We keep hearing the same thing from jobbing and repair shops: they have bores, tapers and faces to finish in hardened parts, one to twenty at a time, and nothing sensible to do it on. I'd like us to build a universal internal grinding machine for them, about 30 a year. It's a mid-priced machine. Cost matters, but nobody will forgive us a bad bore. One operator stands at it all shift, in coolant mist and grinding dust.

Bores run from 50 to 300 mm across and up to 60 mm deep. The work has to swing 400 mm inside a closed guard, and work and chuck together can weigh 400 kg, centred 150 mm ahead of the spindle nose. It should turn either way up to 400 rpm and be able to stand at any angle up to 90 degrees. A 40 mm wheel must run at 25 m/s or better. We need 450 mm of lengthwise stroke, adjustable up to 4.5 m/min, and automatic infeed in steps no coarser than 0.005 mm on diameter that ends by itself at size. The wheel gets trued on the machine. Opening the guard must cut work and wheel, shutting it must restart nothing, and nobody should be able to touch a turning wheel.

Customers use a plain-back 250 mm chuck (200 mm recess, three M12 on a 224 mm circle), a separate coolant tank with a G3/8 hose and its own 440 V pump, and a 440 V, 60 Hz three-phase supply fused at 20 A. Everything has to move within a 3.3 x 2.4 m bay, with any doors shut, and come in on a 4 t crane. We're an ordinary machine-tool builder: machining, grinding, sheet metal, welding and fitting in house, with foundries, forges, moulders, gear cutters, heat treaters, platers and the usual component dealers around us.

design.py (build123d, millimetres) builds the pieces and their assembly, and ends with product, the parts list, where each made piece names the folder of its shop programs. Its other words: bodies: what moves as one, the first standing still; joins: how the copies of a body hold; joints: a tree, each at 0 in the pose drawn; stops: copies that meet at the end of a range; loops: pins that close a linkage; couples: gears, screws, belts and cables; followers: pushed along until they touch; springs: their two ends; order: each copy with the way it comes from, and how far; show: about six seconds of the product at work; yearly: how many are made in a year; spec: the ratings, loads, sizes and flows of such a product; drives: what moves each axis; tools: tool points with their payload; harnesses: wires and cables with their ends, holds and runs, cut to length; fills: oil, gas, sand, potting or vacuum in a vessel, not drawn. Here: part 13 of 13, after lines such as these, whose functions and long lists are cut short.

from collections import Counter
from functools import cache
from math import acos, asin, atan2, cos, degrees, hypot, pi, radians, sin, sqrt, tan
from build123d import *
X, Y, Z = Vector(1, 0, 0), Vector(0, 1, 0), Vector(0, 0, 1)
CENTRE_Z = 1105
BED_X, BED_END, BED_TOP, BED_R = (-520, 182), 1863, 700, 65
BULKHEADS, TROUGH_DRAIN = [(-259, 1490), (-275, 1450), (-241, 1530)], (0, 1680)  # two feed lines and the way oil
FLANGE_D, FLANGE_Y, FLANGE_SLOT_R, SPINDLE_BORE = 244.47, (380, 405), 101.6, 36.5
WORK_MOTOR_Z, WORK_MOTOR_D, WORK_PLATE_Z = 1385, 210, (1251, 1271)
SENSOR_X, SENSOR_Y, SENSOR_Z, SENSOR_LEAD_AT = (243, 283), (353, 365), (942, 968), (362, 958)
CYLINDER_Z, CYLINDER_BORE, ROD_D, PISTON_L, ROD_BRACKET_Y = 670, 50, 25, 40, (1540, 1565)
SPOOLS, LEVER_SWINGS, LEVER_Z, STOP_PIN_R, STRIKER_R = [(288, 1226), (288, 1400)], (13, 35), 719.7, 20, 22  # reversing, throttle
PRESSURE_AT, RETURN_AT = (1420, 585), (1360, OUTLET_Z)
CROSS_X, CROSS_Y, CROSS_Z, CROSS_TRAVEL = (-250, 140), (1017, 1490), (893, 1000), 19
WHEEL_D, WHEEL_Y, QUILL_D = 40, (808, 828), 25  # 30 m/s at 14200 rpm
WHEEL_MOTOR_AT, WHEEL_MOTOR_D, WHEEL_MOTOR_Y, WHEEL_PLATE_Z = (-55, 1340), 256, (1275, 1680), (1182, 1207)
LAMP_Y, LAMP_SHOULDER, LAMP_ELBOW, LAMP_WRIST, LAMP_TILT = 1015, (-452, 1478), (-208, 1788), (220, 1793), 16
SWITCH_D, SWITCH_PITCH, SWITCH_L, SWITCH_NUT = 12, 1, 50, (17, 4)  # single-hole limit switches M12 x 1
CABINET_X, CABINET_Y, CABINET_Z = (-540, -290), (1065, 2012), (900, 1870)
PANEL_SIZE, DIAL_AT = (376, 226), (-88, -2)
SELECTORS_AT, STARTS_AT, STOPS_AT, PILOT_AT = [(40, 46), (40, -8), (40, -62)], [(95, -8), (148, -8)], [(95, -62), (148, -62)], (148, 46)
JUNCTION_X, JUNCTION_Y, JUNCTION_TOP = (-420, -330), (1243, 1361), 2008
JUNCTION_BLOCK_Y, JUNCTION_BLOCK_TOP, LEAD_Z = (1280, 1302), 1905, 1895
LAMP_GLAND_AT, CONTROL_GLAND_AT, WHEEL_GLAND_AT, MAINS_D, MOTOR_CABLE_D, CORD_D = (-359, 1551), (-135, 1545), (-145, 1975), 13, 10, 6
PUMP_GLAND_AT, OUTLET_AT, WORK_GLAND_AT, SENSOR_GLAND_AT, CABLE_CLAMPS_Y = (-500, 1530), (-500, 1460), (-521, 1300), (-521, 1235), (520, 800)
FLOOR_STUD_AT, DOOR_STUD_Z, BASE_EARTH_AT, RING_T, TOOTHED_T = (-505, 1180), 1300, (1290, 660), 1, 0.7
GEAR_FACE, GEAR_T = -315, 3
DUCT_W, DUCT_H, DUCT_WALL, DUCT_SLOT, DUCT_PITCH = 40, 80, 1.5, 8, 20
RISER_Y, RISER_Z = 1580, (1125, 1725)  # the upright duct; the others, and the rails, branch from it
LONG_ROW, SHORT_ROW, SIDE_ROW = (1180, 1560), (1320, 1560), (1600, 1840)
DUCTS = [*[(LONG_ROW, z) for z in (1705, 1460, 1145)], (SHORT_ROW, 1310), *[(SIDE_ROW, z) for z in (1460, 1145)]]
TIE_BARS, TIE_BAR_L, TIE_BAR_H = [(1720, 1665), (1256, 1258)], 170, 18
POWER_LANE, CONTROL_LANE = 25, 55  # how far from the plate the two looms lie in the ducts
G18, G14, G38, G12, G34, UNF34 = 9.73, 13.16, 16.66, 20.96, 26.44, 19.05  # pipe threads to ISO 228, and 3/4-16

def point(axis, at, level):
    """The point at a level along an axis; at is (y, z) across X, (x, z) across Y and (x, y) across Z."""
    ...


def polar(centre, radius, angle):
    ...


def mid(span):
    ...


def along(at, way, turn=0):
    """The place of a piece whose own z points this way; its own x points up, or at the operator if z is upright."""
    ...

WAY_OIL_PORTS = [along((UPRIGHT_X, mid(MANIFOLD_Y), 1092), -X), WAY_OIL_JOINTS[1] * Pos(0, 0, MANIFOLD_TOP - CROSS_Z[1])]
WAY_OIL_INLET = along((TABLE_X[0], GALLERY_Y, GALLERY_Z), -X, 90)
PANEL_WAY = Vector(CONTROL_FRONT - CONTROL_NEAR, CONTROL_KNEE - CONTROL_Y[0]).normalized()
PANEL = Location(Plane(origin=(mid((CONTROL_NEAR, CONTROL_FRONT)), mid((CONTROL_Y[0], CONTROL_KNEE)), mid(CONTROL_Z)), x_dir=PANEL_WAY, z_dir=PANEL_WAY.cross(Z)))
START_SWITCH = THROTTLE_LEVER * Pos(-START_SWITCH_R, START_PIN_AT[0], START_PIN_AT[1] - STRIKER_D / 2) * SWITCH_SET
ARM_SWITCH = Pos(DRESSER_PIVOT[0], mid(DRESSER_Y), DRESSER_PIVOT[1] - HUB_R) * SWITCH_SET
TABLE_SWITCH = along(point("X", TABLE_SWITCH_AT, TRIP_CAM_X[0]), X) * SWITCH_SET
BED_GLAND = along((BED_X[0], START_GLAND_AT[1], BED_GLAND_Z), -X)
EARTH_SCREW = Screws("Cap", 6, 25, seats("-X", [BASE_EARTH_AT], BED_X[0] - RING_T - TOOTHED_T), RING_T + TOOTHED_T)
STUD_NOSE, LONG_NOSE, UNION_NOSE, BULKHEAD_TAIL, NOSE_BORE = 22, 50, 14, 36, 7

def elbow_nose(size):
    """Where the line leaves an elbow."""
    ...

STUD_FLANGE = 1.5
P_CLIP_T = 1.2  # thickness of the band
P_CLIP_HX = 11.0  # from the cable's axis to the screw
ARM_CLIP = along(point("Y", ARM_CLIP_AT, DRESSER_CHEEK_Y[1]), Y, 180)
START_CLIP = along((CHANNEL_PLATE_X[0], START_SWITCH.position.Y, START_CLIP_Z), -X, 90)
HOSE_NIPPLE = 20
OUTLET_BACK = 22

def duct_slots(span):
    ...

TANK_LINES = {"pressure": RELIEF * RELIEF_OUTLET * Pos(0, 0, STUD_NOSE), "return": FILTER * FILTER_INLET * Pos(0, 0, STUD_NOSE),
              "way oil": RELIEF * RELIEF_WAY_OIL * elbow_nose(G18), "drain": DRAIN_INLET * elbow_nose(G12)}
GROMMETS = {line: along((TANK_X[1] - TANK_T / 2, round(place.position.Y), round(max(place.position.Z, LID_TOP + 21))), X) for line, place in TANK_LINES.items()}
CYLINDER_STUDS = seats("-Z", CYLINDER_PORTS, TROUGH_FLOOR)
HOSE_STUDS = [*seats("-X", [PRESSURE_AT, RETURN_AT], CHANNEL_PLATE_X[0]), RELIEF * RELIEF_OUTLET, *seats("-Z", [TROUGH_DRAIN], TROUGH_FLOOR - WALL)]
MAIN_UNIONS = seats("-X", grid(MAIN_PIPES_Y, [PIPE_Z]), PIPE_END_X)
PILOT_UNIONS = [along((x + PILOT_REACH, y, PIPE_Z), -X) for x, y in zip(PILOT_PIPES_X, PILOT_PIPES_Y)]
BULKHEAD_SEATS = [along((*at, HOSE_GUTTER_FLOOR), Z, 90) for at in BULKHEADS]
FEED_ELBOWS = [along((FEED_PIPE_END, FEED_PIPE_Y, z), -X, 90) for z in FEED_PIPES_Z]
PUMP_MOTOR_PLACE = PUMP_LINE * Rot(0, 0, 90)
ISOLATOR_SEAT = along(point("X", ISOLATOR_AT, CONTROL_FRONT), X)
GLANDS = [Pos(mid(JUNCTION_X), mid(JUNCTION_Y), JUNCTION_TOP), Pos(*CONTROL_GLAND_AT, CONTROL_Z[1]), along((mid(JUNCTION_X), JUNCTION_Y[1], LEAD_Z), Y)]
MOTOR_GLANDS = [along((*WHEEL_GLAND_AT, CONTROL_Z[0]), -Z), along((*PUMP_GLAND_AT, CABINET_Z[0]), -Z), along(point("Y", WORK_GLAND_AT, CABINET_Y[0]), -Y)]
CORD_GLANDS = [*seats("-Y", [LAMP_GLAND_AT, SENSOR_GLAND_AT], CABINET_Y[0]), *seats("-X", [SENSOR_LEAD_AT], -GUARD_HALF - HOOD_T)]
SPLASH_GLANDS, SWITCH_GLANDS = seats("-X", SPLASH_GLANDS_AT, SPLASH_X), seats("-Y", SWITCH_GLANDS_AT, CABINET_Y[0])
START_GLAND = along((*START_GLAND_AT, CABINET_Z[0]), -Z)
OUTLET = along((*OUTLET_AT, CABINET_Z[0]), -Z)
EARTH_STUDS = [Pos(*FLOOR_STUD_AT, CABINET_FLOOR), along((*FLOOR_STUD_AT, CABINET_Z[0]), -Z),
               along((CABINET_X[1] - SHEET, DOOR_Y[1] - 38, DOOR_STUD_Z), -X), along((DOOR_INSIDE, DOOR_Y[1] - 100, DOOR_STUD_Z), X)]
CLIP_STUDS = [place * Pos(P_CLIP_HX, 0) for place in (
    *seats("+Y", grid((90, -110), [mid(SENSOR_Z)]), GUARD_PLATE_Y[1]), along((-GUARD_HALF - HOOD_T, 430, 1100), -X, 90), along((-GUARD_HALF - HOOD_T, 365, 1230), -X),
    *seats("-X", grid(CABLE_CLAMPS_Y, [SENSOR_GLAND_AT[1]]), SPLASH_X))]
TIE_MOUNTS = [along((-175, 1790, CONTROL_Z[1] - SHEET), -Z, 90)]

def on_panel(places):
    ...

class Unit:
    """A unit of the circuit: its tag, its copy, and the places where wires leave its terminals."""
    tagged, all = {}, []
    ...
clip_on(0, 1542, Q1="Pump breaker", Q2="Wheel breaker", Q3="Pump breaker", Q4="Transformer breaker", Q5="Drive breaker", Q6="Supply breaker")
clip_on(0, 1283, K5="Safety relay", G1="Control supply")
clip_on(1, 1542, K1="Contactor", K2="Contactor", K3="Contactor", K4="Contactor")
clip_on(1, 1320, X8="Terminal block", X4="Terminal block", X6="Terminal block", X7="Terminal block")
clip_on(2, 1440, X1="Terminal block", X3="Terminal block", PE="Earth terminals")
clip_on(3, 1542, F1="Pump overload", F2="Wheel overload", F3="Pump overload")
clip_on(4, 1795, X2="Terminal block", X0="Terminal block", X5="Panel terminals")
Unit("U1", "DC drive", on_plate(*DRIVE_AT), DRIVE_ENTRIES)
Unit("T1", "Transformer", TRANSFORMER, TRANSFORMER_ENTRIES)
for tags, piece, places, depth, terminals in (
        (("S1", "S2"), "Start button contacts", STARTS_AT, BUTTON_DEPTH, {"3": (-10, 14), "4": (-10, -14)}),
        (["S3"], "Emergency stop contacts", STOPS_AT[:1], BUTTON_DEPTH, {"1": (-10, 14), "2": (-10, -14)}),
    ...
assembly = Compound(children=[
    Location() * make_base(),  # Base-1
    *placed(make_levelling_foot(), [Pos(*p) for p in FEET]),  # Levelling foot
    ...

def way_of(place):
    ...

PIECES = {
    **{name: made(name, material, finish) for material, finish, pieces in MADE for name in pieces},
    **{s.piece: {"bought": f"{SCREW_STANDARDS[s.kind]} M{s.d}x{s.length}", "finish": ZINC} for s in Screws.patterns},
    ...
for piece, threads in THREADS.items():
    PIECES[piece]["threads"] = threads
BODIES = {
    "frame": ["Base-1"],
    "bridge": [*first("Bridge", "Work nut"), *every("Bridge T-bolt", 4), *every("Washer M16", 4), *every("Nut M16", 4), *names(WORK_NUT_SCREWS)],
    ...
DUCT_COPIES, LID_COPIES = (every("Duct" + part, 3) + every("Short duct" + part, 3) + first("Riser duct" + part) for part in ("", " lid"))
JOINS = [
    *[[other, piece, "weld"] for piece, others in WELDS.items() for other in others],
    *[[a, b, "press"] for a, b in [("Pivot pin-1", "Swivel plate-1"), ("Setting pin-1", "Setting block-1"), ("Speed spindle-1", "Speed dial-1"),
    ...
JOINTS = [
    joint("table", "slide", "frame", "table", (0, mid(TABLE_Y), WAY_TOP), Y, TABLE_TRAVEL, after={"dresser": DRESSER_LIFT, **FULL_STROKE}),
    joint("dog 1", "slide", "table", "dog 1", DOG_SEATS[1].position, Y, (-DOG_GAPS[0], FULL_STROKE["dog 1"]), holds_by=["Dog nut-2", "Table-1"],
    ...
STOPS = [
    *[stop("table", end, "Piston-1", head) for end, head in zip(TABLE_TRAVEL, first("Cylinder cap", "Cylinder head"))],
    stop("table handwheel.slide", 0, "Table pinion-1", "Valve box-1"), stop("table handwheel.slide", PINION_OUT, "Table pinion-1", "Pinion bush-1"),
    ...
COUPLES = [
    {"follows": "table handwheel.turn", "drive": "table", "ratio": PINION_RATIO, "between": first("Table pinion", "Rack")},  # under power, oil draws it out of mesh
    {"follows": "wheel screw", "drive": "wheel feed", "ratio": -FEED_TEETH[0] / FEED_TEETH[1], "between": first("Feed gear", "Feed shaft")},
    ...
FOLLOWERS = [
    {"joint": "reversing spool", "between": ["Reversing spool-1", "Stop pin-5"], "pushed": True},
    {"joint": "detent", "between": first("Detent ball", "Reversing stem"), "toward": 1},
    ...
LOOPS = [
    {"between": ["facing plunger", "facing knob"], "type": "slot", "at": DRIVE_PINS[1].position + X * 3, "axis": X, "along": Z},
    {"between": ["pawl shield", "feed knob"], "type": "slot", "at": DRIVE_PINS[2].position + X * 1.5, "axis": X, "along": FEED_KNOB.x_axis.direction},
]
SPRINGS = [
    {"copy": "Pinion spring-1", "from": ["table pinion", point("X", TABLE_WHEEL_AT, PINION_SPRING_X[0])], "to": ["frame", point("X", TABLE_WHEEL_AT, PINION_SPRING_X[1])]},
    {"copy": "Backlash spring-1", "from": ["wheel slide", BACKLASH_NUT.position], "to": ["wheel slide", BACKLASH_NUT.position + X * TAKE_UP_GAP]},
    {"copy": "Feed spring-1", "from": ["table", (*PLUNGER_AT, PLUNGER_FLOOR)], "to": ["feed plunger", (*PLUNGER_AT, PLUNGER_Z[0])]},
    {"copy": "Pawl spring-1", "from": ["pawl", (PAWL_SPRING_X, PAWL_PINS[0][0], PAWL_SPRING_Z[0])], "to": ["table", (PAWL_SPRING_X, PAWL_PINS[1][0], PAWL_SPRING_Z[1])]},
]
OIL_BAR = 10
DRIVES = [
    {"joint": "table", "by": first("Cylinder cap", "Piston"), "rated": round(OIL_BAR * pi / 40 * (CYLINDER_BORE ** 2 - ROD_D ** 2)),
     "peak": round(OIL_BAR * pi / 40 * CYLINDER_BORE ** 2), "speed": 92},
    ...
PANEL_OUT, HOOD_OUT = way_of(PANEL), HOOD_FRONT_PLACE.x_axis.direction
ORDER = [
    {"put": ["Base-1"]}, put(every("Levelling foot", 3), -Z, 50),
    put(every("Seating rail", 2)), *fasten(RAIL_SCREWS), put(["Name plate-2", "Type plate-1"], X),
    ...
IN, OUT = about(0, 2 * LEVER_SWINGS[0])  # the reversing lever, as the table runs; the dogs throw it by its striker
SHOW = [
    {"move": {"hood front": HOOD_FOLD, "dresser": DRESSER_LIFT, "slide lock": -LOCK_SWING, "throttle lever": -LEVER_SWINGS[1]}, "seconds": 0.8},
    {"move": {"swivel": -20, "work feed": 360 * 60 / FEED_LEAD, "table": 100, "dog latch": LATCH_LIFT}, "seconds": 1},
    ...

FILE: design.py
# Supply: 440 V, three-phase, 60 Hz, 14 A, fused at 20 A in the shop. Its lead ends in the junction box; cables 4 x 4 go on to the isolator and terminals X0.
#   Breaker Q1, contactor K1, overload relay F1, terminals X1: pump motor, 1 A, cable 4 x 1.5.
#   Q2, K2, F2, X2: wheel motor, 6.5 A, cable 4 x 1.5.
#   Q3, K3, F3, X3: socket for the coolant pump, 1 A, cable 4 x 1.5.
#   Q4, transformer T1: 230 V 11 A, one side earthed.
#   Q5, K4, DC drive U1, X4: work motor, 180 V 7.5 A, cable 4 x 1.5; the speed dial reaches the drive by a screened cable 3 x 0.5.
#   Q6, supply G1: 24 V 5 A for the coils, the panel (X5), the hood sensor (X6, cord 4 x 0.5) and the machine lamp (X7, 2.1 A, cord 2 x 0.75).
#   S1 starts the oil pump and makes the other controls live, which lamp H1 shows; the emergency stop S3, or any overload relay, drops every contactor.
#   S1 works only through the start switch (X7, cord 2 x 0.5), which the throttle lever closes at stop, so the table never sets off by itself.
#   The dresser's arm and table switches (X8, two cords 2 x 0.5) drop every contactor if the wheelhead nears an arm that isn't up.
#   S2 and S4 switch wheel and work drive (K2, K4) on and off. S5: work forward, off, reverse. S6: creep, off, run. S7: coolant on, off, on while the hood is shut.
#   The hood sensor holds safety relay K5; when the hood opens, it drops K2, K4 and the drive's inputs. Wheel and work start again only by S2, with the hood shut.
# Oil: 16 L/min from strainer and pump to the relief block, set to 10 bar. Behind its pressure filter, one hose leads to the valve box and one to the table's
#   and wheel slide's way pockets. The valve box feeds both ends of the table cylinder and the feed plunger, and returns through the return filter;
#   way oil, and what bleeds from the cylinder, run back by grooves, trough and drain hose.
THREE_PHASE, COLOURS = ("L1", "L2", "L3", "PE"), ("brown", "black", "grey", "green-yellow")
FERRULE, CORNER_CUT, LOOM_D = 5, 4, 14
LAMP_RISE = degrees(atan2(LAMP_ELBOW[1] - LAMP_SHOULDER[1], LAMP_ELBOW[0] - LAMP_SHOULDER[0]))
LAMP_ENTRY = polar(polar(LAMP_SHOULDER, 85, LAMP_RISE), 10, 0)


def ends_on(on, by, at, out, **more):
    return {"on": on, "by": by, "at": at, "out": out, **more}


def grip(by, place):
    return {"by": by, "at": (place * Pos(0, 0, 5)).position, "along": way_of(place)}


def chain(net, wire, amps, terminals):
    """Wires from terminal to terminal, each named as tag:terminal."""
    row = terminals.split()
    return [[net, f"{a}.1", f"{b}.1", wire, amps] for a, b in zip(row, row[1:])]


def single_ends(wires):
    tags = sorted({tuple(end.removesuffix(".1").split(":")) for wire in wires for end in wire[1:3]})
    places = {(tag, name): Unit.tagged[tag].terminals[name] for tag, name in tags}
    return {f"{tag}:{name}": ends_on(Unit.tagged[tag].copy, "ferrule", place.position, way_of(place)) for (tag, name), place in places.items()}


def loom(name, lane, wires):
    """Single wires on the gear plate: each leaves its terminal through the nearest slot of the duct that it faces."""
    ends, holds, runs, x = single_ends(wires), {}, [], GEAR_FACE - lane
    branches = [{RISER_Y} for _ in DUCTS]

    def breakout(y, z):
        holds[f"{y:.0f}/{z}"] = {"at": (x, y, z), "along": Z if y == RISER_Y else Y}
        return f"{y:.0f}/{z}"

    for terminal, end in ends.items():
        at, up = end["at"], end["out"].Z
        _, k = min((abs(z - at.Z), k) for k, (row, z) in enumerate(DUCTS) if row[0] < at.Y < row[1] and (z - at.Z) * up > 0)
        y, z = min(duct_slots(DUCTS[k][0]), key=lambda slot: abs(slot - at.Y)), DUCTS[k][1]
        slot = Vector(mid((at.X, x)), y, z - up * DUCT_W / 2)
        runs.append({"via": [terminal, round((slot - at).length + (Vector(x, y, z) - slot).length - FERRULE + 1), slot, breakout(y, z)], "dressed": True})
        branches[k].add(y)
    for duct, (row, z), ys in zip(DUCT_COPIES, DUCTS, branches):
        ys = sorted(ys, reverse=row == SIDE_ROW)
        runs += [{"via": [breakout(a, z), abs(b - a), breakout(b, z)], "in": duct} for a, b in zip(ys, ys[1:])]
    zs = sorted({z for (_, z), ys in zip(DUCTS, branches) if len(ys) > 1})
    runs += [{"via": [breakout(RISER_Y, a), abs(b - a), breakout(RISER_Y, b)], "in": DUCT_COPIES[-1]} for a, b in [*zip(zs, zs[1:-1]), (zs[-1], zs[-2])]]
    for corner in list(holds):  # where nothing branches off, the wires only bend
        coming, going = ([run for run in runs if run["via"][k] == corner] for k in (-1, 0))
        if len(coming) == len(going) == 1:
            (start, length, *points, _), (_, more, *onward) = (runs.pop(runs.index(run))["via"] for run in coming + going)
            runs.append({**(coming if length > more else going)[0], "via": [start, length + more - CORNER_CUT, *points, holds.pop(corner)["at"], *onward], "dressed": True})
    ends |= {terminal: {**end, "after": end["on"]} for terminal, end in ends.items() if end["on"] == "Transformer-1"}  # the rest is wired on the bench
    return {"name": name, "after": "Pump breaker-1", "ends": ends, "holds": holds, "runs": runs, "wires": wires}


def field_side(tag, side, ways=None, start=0):
    """Where the cores of a cable enter the upper (a) or lower (b) side of a terminal block."""
    unit = Unit.tagged[tag]
    row = [place for name, place in unit.terminals.items() if name[0] == side][start:][:ways]
    left, right = row[0].position, row[-1].position
    return ends_on(unit.copy, "ferrule", (left + right) / 2, way_of(row[0]), row=-Y, pitch=(right - left).length / (len(row) - 1))


def tied(bar, y, d):
    return {"tie": f"Tie bar-{bar}", "at": (GEAR_FACE - TIE_BAR_H - d / 2, y, TIE_BARS[bar - 1][1]), "along": Z}


def panel_loom(wires):
    """From terminals X5 over the gear plate into the control box, and there to each unit from behind."""
    ends, block = single_ends(wires), field_side("X5", "a")["at"]
    units = sorted({terminal.split(":")[0] for terminal in ends} - {"X5"})
    holds = {"X5": {"at": block + Z * 70, "along": Z}, "bar": tied(1, block.Y, LOOM_D),
             "roof": {"tie": "Tie mount-1", "at": (TIE_MOUNTS[0] * Pos(0, 0, 7 + LOOM_D / 2)).position, "along": X},
             "fan": {"at": (PANEL * Pos(*STARTS_AT[0], -165)).position, "along": PANEL_OUT},
             **{tag: {"at": (Unit.tagged[tag].place * Pos(0, 0, -95)).position, "along": PANEL_OUT} for tag in units}}

    def leg(a, at, b, more=0):
        return [a, round((holds[b]["at"] - at).length * 1.06 + more), b]

    runs = [*[leg(terminal, end["at"], terminal.split(":")[0], -FERRULE) for terminal, end in ends.items()], *[leg(tag, holds[tag]["at"], "fan") for tag in units],
            {"via": ["X5", 38, "bar", 310, "roof", 185, "fan"], "cover": "spiral"}]
    return {"name": "Panel loom", "after": "@panel", "ends": ends, "holds": holds, "runs": runs, "wires": wires}


def cable(name, kind, d, source, load, run, nets, amps, colours=COLOURS, after="Isolator-1", **holds):
    cores = [[net, str(k + 1), str(k + 1), colours[k], 0 if net in ("PE", "spare") else amps] for k, net in enumerate(nets)]
    return {"name": name, "after": after, "ends": {"source": source, "load": load}, "holds": holds, "runs": [["source", *run, "load"]],
            "cables": [{"kind": kind, "d": d, "from": "source", "to": "load", "cores": cores}]}


def mains_cable(name, source, load, *run, **holds):
    return cable(name, "4x4 rubber cable 600 V", MAINS_D, source, load, run, THREE_PHASE, 14, **holds)


def motor_cable(name, source, load, nets, amps, *run, **holds):
    return cable(name, "4x1.5 flex cable 600 V", MOTOR_CABLE_D, source, load, run, (*nets, "PE"), amps, **holds)


def switch_lead(name, block, start, switch, place, nets, *run, **holds):
    """From two ways of a terminal block over the lower tie bar to a limit switch."""
    source = field_side(block, "b", 2, start)
    return cable(name, "2x0.5 flex cable", CORD_D, source, ends_on(switch, "lead", (place * Pos(0, 0, -SWITCH_L)).position, -way_of(place)),
                 [99, "bar", *run], nets, 0.6, ("brown", "blue"), bar=tied(2, source["at"].Y, CORD_D), **holds)


def clipped(n, place):
    return {"by": f"P-clip-{n}", "at": (place * Pos(0, 0, P_CLIP_T + CORD_D / 2)).position, "along": place.y_axis.direction}


def ring_on(n, out):
    stud = EARTH_STUDS[n - 1]
    return ends_on(f"Earth stud-{n}", "ring M6", (stud * Pos(0, 0, STUD_FLANGE)).position, out, row=way_of(stud))


def earth_wire(name, after, source, load, *run):
    return {"name": name, "after": after, "ends": {"source": source, "load": load}, "runs": [["source", *run, "load"]],
            "wires": chain("PE", "4 mm2 flex green-yellow", 0, "source load")}


def hose(name, after, kind, d, source, load, *run, serves=None, holds=None):
    last = ends_on(serves, "fitting", *load[1:], drawn=load[0]) if serves else ends_on(load[0], "fitting", *load[1:])
    return {"name": name, "after": after, "ends": {"source": ends_on(source[0], "fitting", *source[1:]), "load": last}, "holds": holds or {},
            "runs": [["source", *run, "load"]], "cables": [{"kind": kind, "d": d, "from": "source", "to": "load"}]}


def oil_line(name, after, size, source, load, *run, **more):
    """A hose of (outside, bore) between two fittings, each given as its copy and the place of its nose."""
    kind = f"black {'rubber' if size[0] > 8 else 'PU'} hose {size[0]}x{size[1]}"
    return hose(name, after, kind, size[0], *[(copy, place.position, way_of(place)) for copy, place in (source, load)], *run, **more)


def through_tank(line, grommet):
    return {"tank": {"by": grommet, "at": GROMMETS[line].position, "along": X}}


def noses(piece, places, nose):
    return [(f"{piece}-{k + 1}", place * nose) for k, place in enumerate(places)]


DN10, DN6, DN4 = (17, 10), (11, 6), (6, 4)
CAP_END, ROD_END = noses("Cylinder stud", CYLINDER_STUDS, Pos(0, 0, LONG_NOSE))
VALVE_SUPPLY, VALVE_RETURN, PUMP_SUPPLY, TROUGH_END = noses("Hose stud", HOSE_STUDS, Pos(0, 0, STUD_NOSE))
MAIN_ENDS, PILOT_ENDS = noses("Hose union", MAIN_UNIONS, Pos(0, 0, UNION_NOSE)), noses("Pilot union", PILOT_UNIONS, Pos(0, 0, UNION_NOSE))

UNDER_GUTTER, IN_GUTTER = (noses("Bulkhead elbow", BULKHEAD_SEATS, nose) for nose in (along((0, 0, -BULKHEAD_TAIL), -Z), elbow_nose(G14)))
FEED_ENDS = noses("Feed elbow", FEED_ELBOWS, elbow_nose(G14))
BUS, PHASE, SINGLE_PHASE, NEUTRAL, SIGNAL = "4 mm2 600 V black", "1.5 mm2 600 V black", "2.5 mm2 600 V black", "2.5 mm2 600 V white", "0.75 mm2 600 V blue"
POWER_WIRES = [
    *[wire for k, last in enumerate((4, 4, 3)) for wire in chain(f"L{k + 1}", BUS, 14, f"X0:b{k + 1} " + " ".join(f"Q{n + 1}:{2 * k + 1}" for n in range(last)))],
    *[wire for n, side, amps in ((1, "a", 1), (2, "b", 6.5), (3, "a", 1)) for k, phase in enumerate("UVW") for wire in (
        *chain(f"{n}L{k + 1}", PHASE, amps, f"Q{n}:{2 * k + 2} K{n}:{2 * k + 1}"), *chain(f"{n}T{k + 1}", PHASE, amps, f"K{n}:{2 * k + 2} F{n}:{2 * k + 1}"),
        *chain(f"{phase}{n}", PHASE, amps, f"F{n}:{2 * k + 2} X{n}:{side}{k + 1}"))],
    *chain("4L1", PHASE, 6, "Q4:2 T1:H1"), *chain("4L2", PHASE, 6, "Q4:4 T1:H2"),
    *chain("L", SINGLE_PHASE, 11, "T1:X1 Q5:1 Q6:1"), *chain("N", NEUTRAL, 11, "T1:X2 K4:3 G1:N"), *chain("6L", PHASE, 0.6, "Q6:2 G1:L"),
    *chain("5L", SINGLE_PHASE, 10, "Q5:2 K4:1"), *chain("5T", SINGLE_PHASE, 10, "K4:2 U1:L"), *chain("5N", NEUTRAL, 10, "K4:4 U1:N"),
    *chain("A1", PHASE, 7.5, "U1:A1 X4:a1"), *chain("A2", PHASE, 7.5, "U1:A2 X4:a2"),
    *chain("PE", "4 mm2 600 V green-yellow", 0, "X0:b4 PE:a1"), *chain("N>PE", "2.5 mm2 600 V green-yellow", 0, "T1:X2 T1:PE"),
    *[wire for k, terminal in enumerate("X1:a4 X2:b4 X3:a4 X4:a4 T1:PE U1:PE G1:PE".split()) for wire in chain("PE", "2.5 mm2 600 V green-yellow", 0, f"PE:a{k + 2} {terminal}")],
]
CONTROL_WIRES = [
    *chain("+24V", SIGNAL, 2.1, "G1:+2 X7:a1"), *chain("0V", SIGNAL, 2.1, "G1:-2 X7:a2"), *chain("0V>PE", "1.5 mm2 600 V green-yellow", 0, "G1:-2 PE:a9"),
    *[wire for net, terminals in (
        ("+24V", "F1:95 G1:+1 K5:A1 X6:a1"), ("0V", "X6:a3 K5:A2 G1:-1 K4:A2 K3:A2 K2:A2 K1:A2 X5:b8"), ("hood 1", "X6:a2 K5:S12"), ("hood 2", "X6:a4 K5:S22"),
        ("trip 1", "F1:96 F2:95"), ("trip 2", "F2:96 F3:95"), ("trip 3", "F3:96 X8:a1 X8:a3"), ("ready", "X8:a4 X8:a2 X5:b1"),
        ("oil hold", "X5:b2 K1:13"), ("start", "X5:b14 X7:a3"), ("on", "X5:b3 K1:14 K1:A1 K5:13 X7:a4"),
        ("wheel hold", "X5:b4 K2:13"), ("wheel", "X5:b5 K2:14 K2:A1 K4:A1"), ("shut", "K5:14 X5:b6"), ("coolant", "X5:b7 K3:A1"), ("common", "U1:COM K5:23"),
        ("enable", "K5:24 X5:b9"), ("forward", "X5:b10 U1:FWD"), ("reverse", "X5:b11 U1:REV"), ("creep", "X5:b12 U1:CREEP"), ("run", "X5:b13 U1:RUN"))
      for wire in chain(net, SIGNAL, 0.6, terminals)],
]
PANEL_WIRES = [wire for net, terminals in (
    ("ready", "X5:a1 S3:1"), ("oil hold", "S3:2 S1:3 X5:a2"), ("start", "S1:4 X5:a14"), ("on", "X5:a3 H1:X1 S7:13"), ("wheel hold", "S4:2 S2:3 X5:a4"), ("wheel", "S2:4 X5:a5"),
    ("shut", "X5:a6 S7:23 S4:1"), ("coolant", "S7:14 S7:24 X5:a7"), ("0V", "H1:X2 X5:a8"), ("enable", "X5:a9 S5:13 S5:23 S6:13 S6:23"), ("forward", "S5:14 X5:a10"),
    ("reverse", "S5:24 X5:a11"), ("creep", "S6:14 X5:a12"), ("run", "S6:24 X5:a13")) for wire in chain(net, SIGNAL, 0.6, terminals)]
ISOLATOR_LINE, ISOLATOR_LOAD = (ends_on("Isolator-1", "ferrule", (ISOLATOR_SEAT * Pos(side * 13, 0, -80)).position, -X, row=Y, pitch=10) for side in (-1, 1))
FEEDER_END, WHEEL_END, WORK_END, SENSOR_END, LAMP_END = (field_side(*at) for at in (("X0", "a"), ("X2", "a"), ("X4", "b"), ("X6", "b"), ("X7", "b", 2)))
HARNESSES = [
    mains_cable("Supply lead", {"by": "open", "at": (mid(JUNCTION_X) - 80, 1750, CABINET_Z[1] + MAINS_D / 2 + 1), "out": -Y},
                ends_on("Junction box-1", "ferrule", (mid(JUNCTION_X), JUNCTION_BLOCK_Y[1], LEAD_Z), Y, row=X, pitch=10), 400, "gland", 59, gland=grip("Gland-3", GLANDS[2])),
    mains_cable("Mains", ends_on("Junction box-1", "ferrule", (mid(JUNCTION_X), mid(JUNCTION_BLOCK_Y), JUNCTION_BLOCK_TOP), Z, row=X, pitch=10), ISOLATOR_LINE,
                107, "box", 460, (-345, 1335, 2066), (-260, 1420, 1985), "roof", 730, (-190, 1700, 1680), (-170, 1900, 1720),
                box=grip("Gland-1", GLANDS[0]), roof=grip("Gland-2", GLANDS[1])),
    mains_cable("Feeder", ISOLATOR_LOAD, FEEDER_END, 535, (-290, 1830, 1795), "bar", 102, bar=tied(1, FEEDER_END["at"].Y, MAINS_D)),
    loom("Power loom", POWER_LANE, POWER_WIRES), loom("Control loom", CONTROL_LANE, CONTROL_WIRES), panel_loom(PANEL_WIRES),
    cable("Speed dial", "3x0.5 screened cable", CORD_D, ends_on("DC drive-1", "ferrule", Unit.tagged["U1"].terminals["SPEED"].position, Z, row=-Y, pitch=5),
          ends_on("Speed control-1", "solder", (on_panel([DIAL_AT])[0] * Pos(0, 30, -70)).position, -PANEL_OUT, row=PANEL_WAY, pitch=10),
          [280, "bar", 400, (-290, 1655, 1780)], ("+10V", "speed", "speed 0V"), 0.01, ("brown", "white", "green"), "@panel", bar=tied(1, 1665, CORD_D)),
    cable("Lamp", "2x0.75 cable", CORD_D, LAMP_END, ends_on("Lamp post-1", "lead", point("Y", LAMP_ENTRY, LAMP_Y), X), [99, "bar", 488, (-345, 1160, 1205), (-355, 1120, 1400), "gland", 63],
          ("+24V", "0V"), 2.1, ("brown", "blue"), bar=tied(2, LAMP_END["at"].Y, CORD_D), gland=grip("Cord gland-1", CORD_GLANDS[0])),
    cable("Hood sensor", "4x0.5 flex cable", CORD_D, SENSOR_END, ends_on("Hood sensor-1", "lead", point("X", SENSOR_LEAD_AT, SENSOR_X[0]), -X),
          [99, "bar", 308, "gland", 264, "clip6", 283, "clip5", 900, (-430, 290, 1050), "clip4", 170, "clip3", 185, "wall", 185, "clip2", 202, "clip1", 156],
          ("+24V", "hood 1", "0V", "hood 2"), 0.1, ("brown", "white", "blue", "black"),
          bar=tied(2, SENSOR_END["at"].Y, CORD_D), gland=grip("Cord gland-2", CORD_GLANDS[1]), wall=grip("Cord gland-3", CORD_GLANDS[2]),
          **{f"clip{k + 1}": clipped(k + 1, stud * Pos(-P_CLIP_HX, 0, STUD_FLANGE)) for k, stud in enumerate(CLIP_STUDS)}),
    switch_lead("Arm switch", "X8", 2, "Limit switch-1", ARM_SWITCH, ("trip 3", "ready"), 360, "gland", 320, "wall", 340, "clip", 95,
                gland=grip("Cord gland-4", SWITCH_GLANDS[0]), wall=grip("Cord gland-6", SPLASH_GLANDS[0]), clip=clipped(7, ARM_CLIP)),
    switch_lead("Table switch", "X8", 0, "Limit switch-2", TABLE_SWITCH, ("trip 3", "ready"), 440, "gland", 200, "wall", 320,
                gland=grip("Cord gland-5", SWITCH_GLANDS[1]), wall=grip("Cord gland-7", SPLASH_GLANDS[1])),
    switch_lead("Start switch", "X7", 2, "Limit switch-3", START_SWITCH, ("start", "on"), 475, "gland", 300, "wall", 785, (-200, 1385, 575), (120, 1390, 580), "clip", 37,
                gland=grip("Cord gland-8", START_GLAND), wall=grip("Cord gland-9", BED_GLAND), clip=clipped(8, START_CLIP)),
    motor_cable("Work motor", WORK_END, ends_on("Work motor-1", "lead", (-WORK_MOTOR_D / 2 - 45, 145, WORK_MOTOR_Z), -X), ("A1", "A2", "spare"), 7.5,
                99, "bar", 348, "gland", 265, "clamp2", 285, "clamp1", 960, (-380, 330, 1080),
                bar=tied(2, WORK_END["at"].Y, MOTOR_CABLE_D), gland=grip("Motor gland-3", MOTOR_GLANDS[2]),
                **{f"clamp{k + 1}": {"by": f"Cable clamp-{k + 1}", "at": point("Y", WORK_GLAND_AT, y), "along": Y} for k, y in enumerate(CABLE_CLAMPS_Y)}),
    motor_cable("Pump motor", field_side("X1", "b"), ends_on("Pump motor-1", "lead", (PUMP_MOTOR_PLACE * Pos(45, 100, 115)).position, Y), ("U1", "V1", "W1"), 1,
                275, "gland", 570, gland=grip("Motor gland-2", MOTOR_GLANDS[1])),
    motor_cable("Wheel motor", WHEEL_END, ends_on("Wheel motor-1", "lead", (WHEEL_MOTOR_AT[0] + 155, 1530, 1250), Y), ("U2", "V2", "W2"), 6.5,
                102, "bar", 450, (-290, 1880, 1775), "gland", 960, (-40, 1930, 1180), bar=tied(1, WHEEL_END["at"].Y, MOTOR_CABLE_D), gland=grip("Motor gland-1", MOTOR_GLANDS[0])),
    motor_cable("Coolant pump", field_side("X3", "b"), ends_on("Coolant outlet-1", "ferrule", (OUTLET * Pos(0, 0, -OUTLET_BACK)).position, Z, row=Y, pitch=4.2),
                ("U3", "V3", "W3"), 1, 235),
    earth_wire("Cabinet earth", "Transformer-1", ends_on("Earth terminals-1", "ferrule", Unit.tagged["PE"].terminals["b9"].position, -Z), ring_on(1, X), 295),
    earth_wire("Base earth", "Transformer-1", ring_on(2, Y), ends_on(EARTH_SCREW.names[0], "ring M6", point("X", BASE_EARTH_AT, BED_X[0]), Z, row=-X), 280),
    earth_wire("Door earth", "@door", ring_on(3, -Z), ring_on(4, -Z), 480),
    oil_line("Pressure hose", "Hose union-2", DN10, PUMP_SUPPLY, VALVE_SUPPLY, 81, "tank", 800, (60, PRESSURE_AT[0], 570), holds=through_tank("pressure", "Hose grommet-1")),
    oil_line("Return hose", "Hose union-2", DN10, VALVE_RETURN, ("Filter stud-1", TANK_LINES["return"]), 835, (70, RETURN_AT[0], 555), (-150, 1420, 490), "tank", 67,
             holds=through_tank("return", "Hose grommet-2")),
    oil_line("Drain hose", "Hose union-2", DN10, TROUGH_END, ("Drain elbow-1", TANK_LINES["drain"]), 620, (-120, TROUGH_DRAIN[1], 480), "tank", 94,
             holds=through_tank("drain", "Hose grommet-3")),
    oil_line("Table hose 1", "Hose union-2", DN10, MAIN_ENDS[0], ROD_END, 205, serves="Cylinder head-1"),
    oil_line("Table hose 2", "Hose union-2", DN10, MAIN_ENDS[1], CAP_END, 995, (-70, 1300, 380), (-60, 1150, 400), (-20, 760, 440), serves="Cylinder cap-1"),
    *[oil_line(f"Pilot hose {k + 1}", "Hose union-2", DN6, PILOT_ENDS[1 - k], UNDER_GUTTER[k], length) for k, length in enumerate((465, 512))],
    *[oil_line(f"Feed loop {k + 1}", "Feed elbow-2", DN6, IN_GUTTER[k], FEED_ENDS[k], length, (BULKHEADS[k][0], 1850, 800), serves="Feed box-1")
      for k, length in enumerate((800, 900))],
    oil_line("Way oil supply", "Hose union-2", DN4, ("Way oil elbow-2", TANK_LINES["way oil"]), UNDER_GUTTER[2], 115, "tank", 495, holds=through_tank("way oil", "Tube grommet-1")),
    oil_line("Way oil loop", "Feed elbow-2", DN4, IN_GUTTER[2], ("Way oil elbow-1", WAY_OIL_INLET * elbow_nose(G18)), 575, (BULKHEADS[2][0], 1830, 730)),
    hose("Way oil hose", "Hose nipple-2", "black PU hose 8x5", 8,
         *[(f"Hose nipple-{k + 1}", (port * Pos(0, 0, HOSE_NIPPLE)).position, way_of(port)) for k, port in enumerate(WAY_OIL_PORTS)], 150),
]

product = {
    "name": "Universal internal grinding machine",
    "yearly": 30,
    "pieces": PIECES,
    "bodies": BODIES,
    "joins": JOINS,
    "joints": JOINTS,
    "stops": STOPS,
    "couples": COUPLES,
    "followers": FOLLOWERS,
    "loops": LOOPS,
    "springs": SPRINGS,
    "drives": DRIVES,
    "tools": [{"on": "Chuck body-1", "at": (0, FLANGE_Y[1] + 152, CENTRE_Z), "payload_kg": 454},
              {"on": "Quill-1", "at": (0, mid(WHEEL_Y), CENTRE_Z), "payload_kg": 1}],
    "fills": [{"in": "Tank shell-1", "of": "mineral oil", "litres": 40}],
    "harnesses": HARNESSES,
    "order": ORDER,
    "show": SHOW,
    "spec": {"grams": 3350000, "volts": 440, "watts": 5600, "size": [2560, 1690, 2010],  # net mass, without oil
             "work": [{"drive": "table", "by": "fluid", "out": "table", "travel": 505, "newtons": 120, "rated": DRIVES[0]["rated"]},
                      {"drive": "wheel feed", "by": "hand", "out": "wheel slide", "travel": 2 * CROSS_TRAVEL, "newtons": 300},
                      {"drive": "work feed", "by": "hand", "out": "work slide", "travel": 440, "newtons": 300}],
             "loads": [{"on": "Quill-1", "newtons": 300, "way": X, "at": (0, mid(WHEEL_Y), CENTRE_Z)},
                       {"on": "Chuck body-1", "newtons": 4450, "way": -Z, "at": (0, FLANGE_Y[1] + 152, CENTRE_Z)},
                       {"in": "Valve box-1", "bar": round(OIL_BAR / (1 - (ROD_D / CYLINDER_BORE) ** 2), 1)}],  # on the throttled rod side
             "flows": [{"of": "mineral oil", "bar": OIL_BAR, "in": (VALVE_SUPPLY[1] * Pos(0, 0, -3)).position, "out": (MAIN_ENDS[k][1] * Pos(0, 0, -3)).position,
                        "open": {"throttle lever": 20, "reversing lever": lever}, "shut": {"throttle lever": -LEVER_SWINGS[1], "reversing lever": lever}}
                       for k, lever in enumerate((IN, OUT))],
             "mates": [["Coolant cock-1", "G3/8 port"], ["Chuck plate-1", "back plate 250"], ["Base-1", "T-slot 18"], ["Dresser rail-1", "T-slot 14"], ["Table-1", "T-slot 10"]]},
}
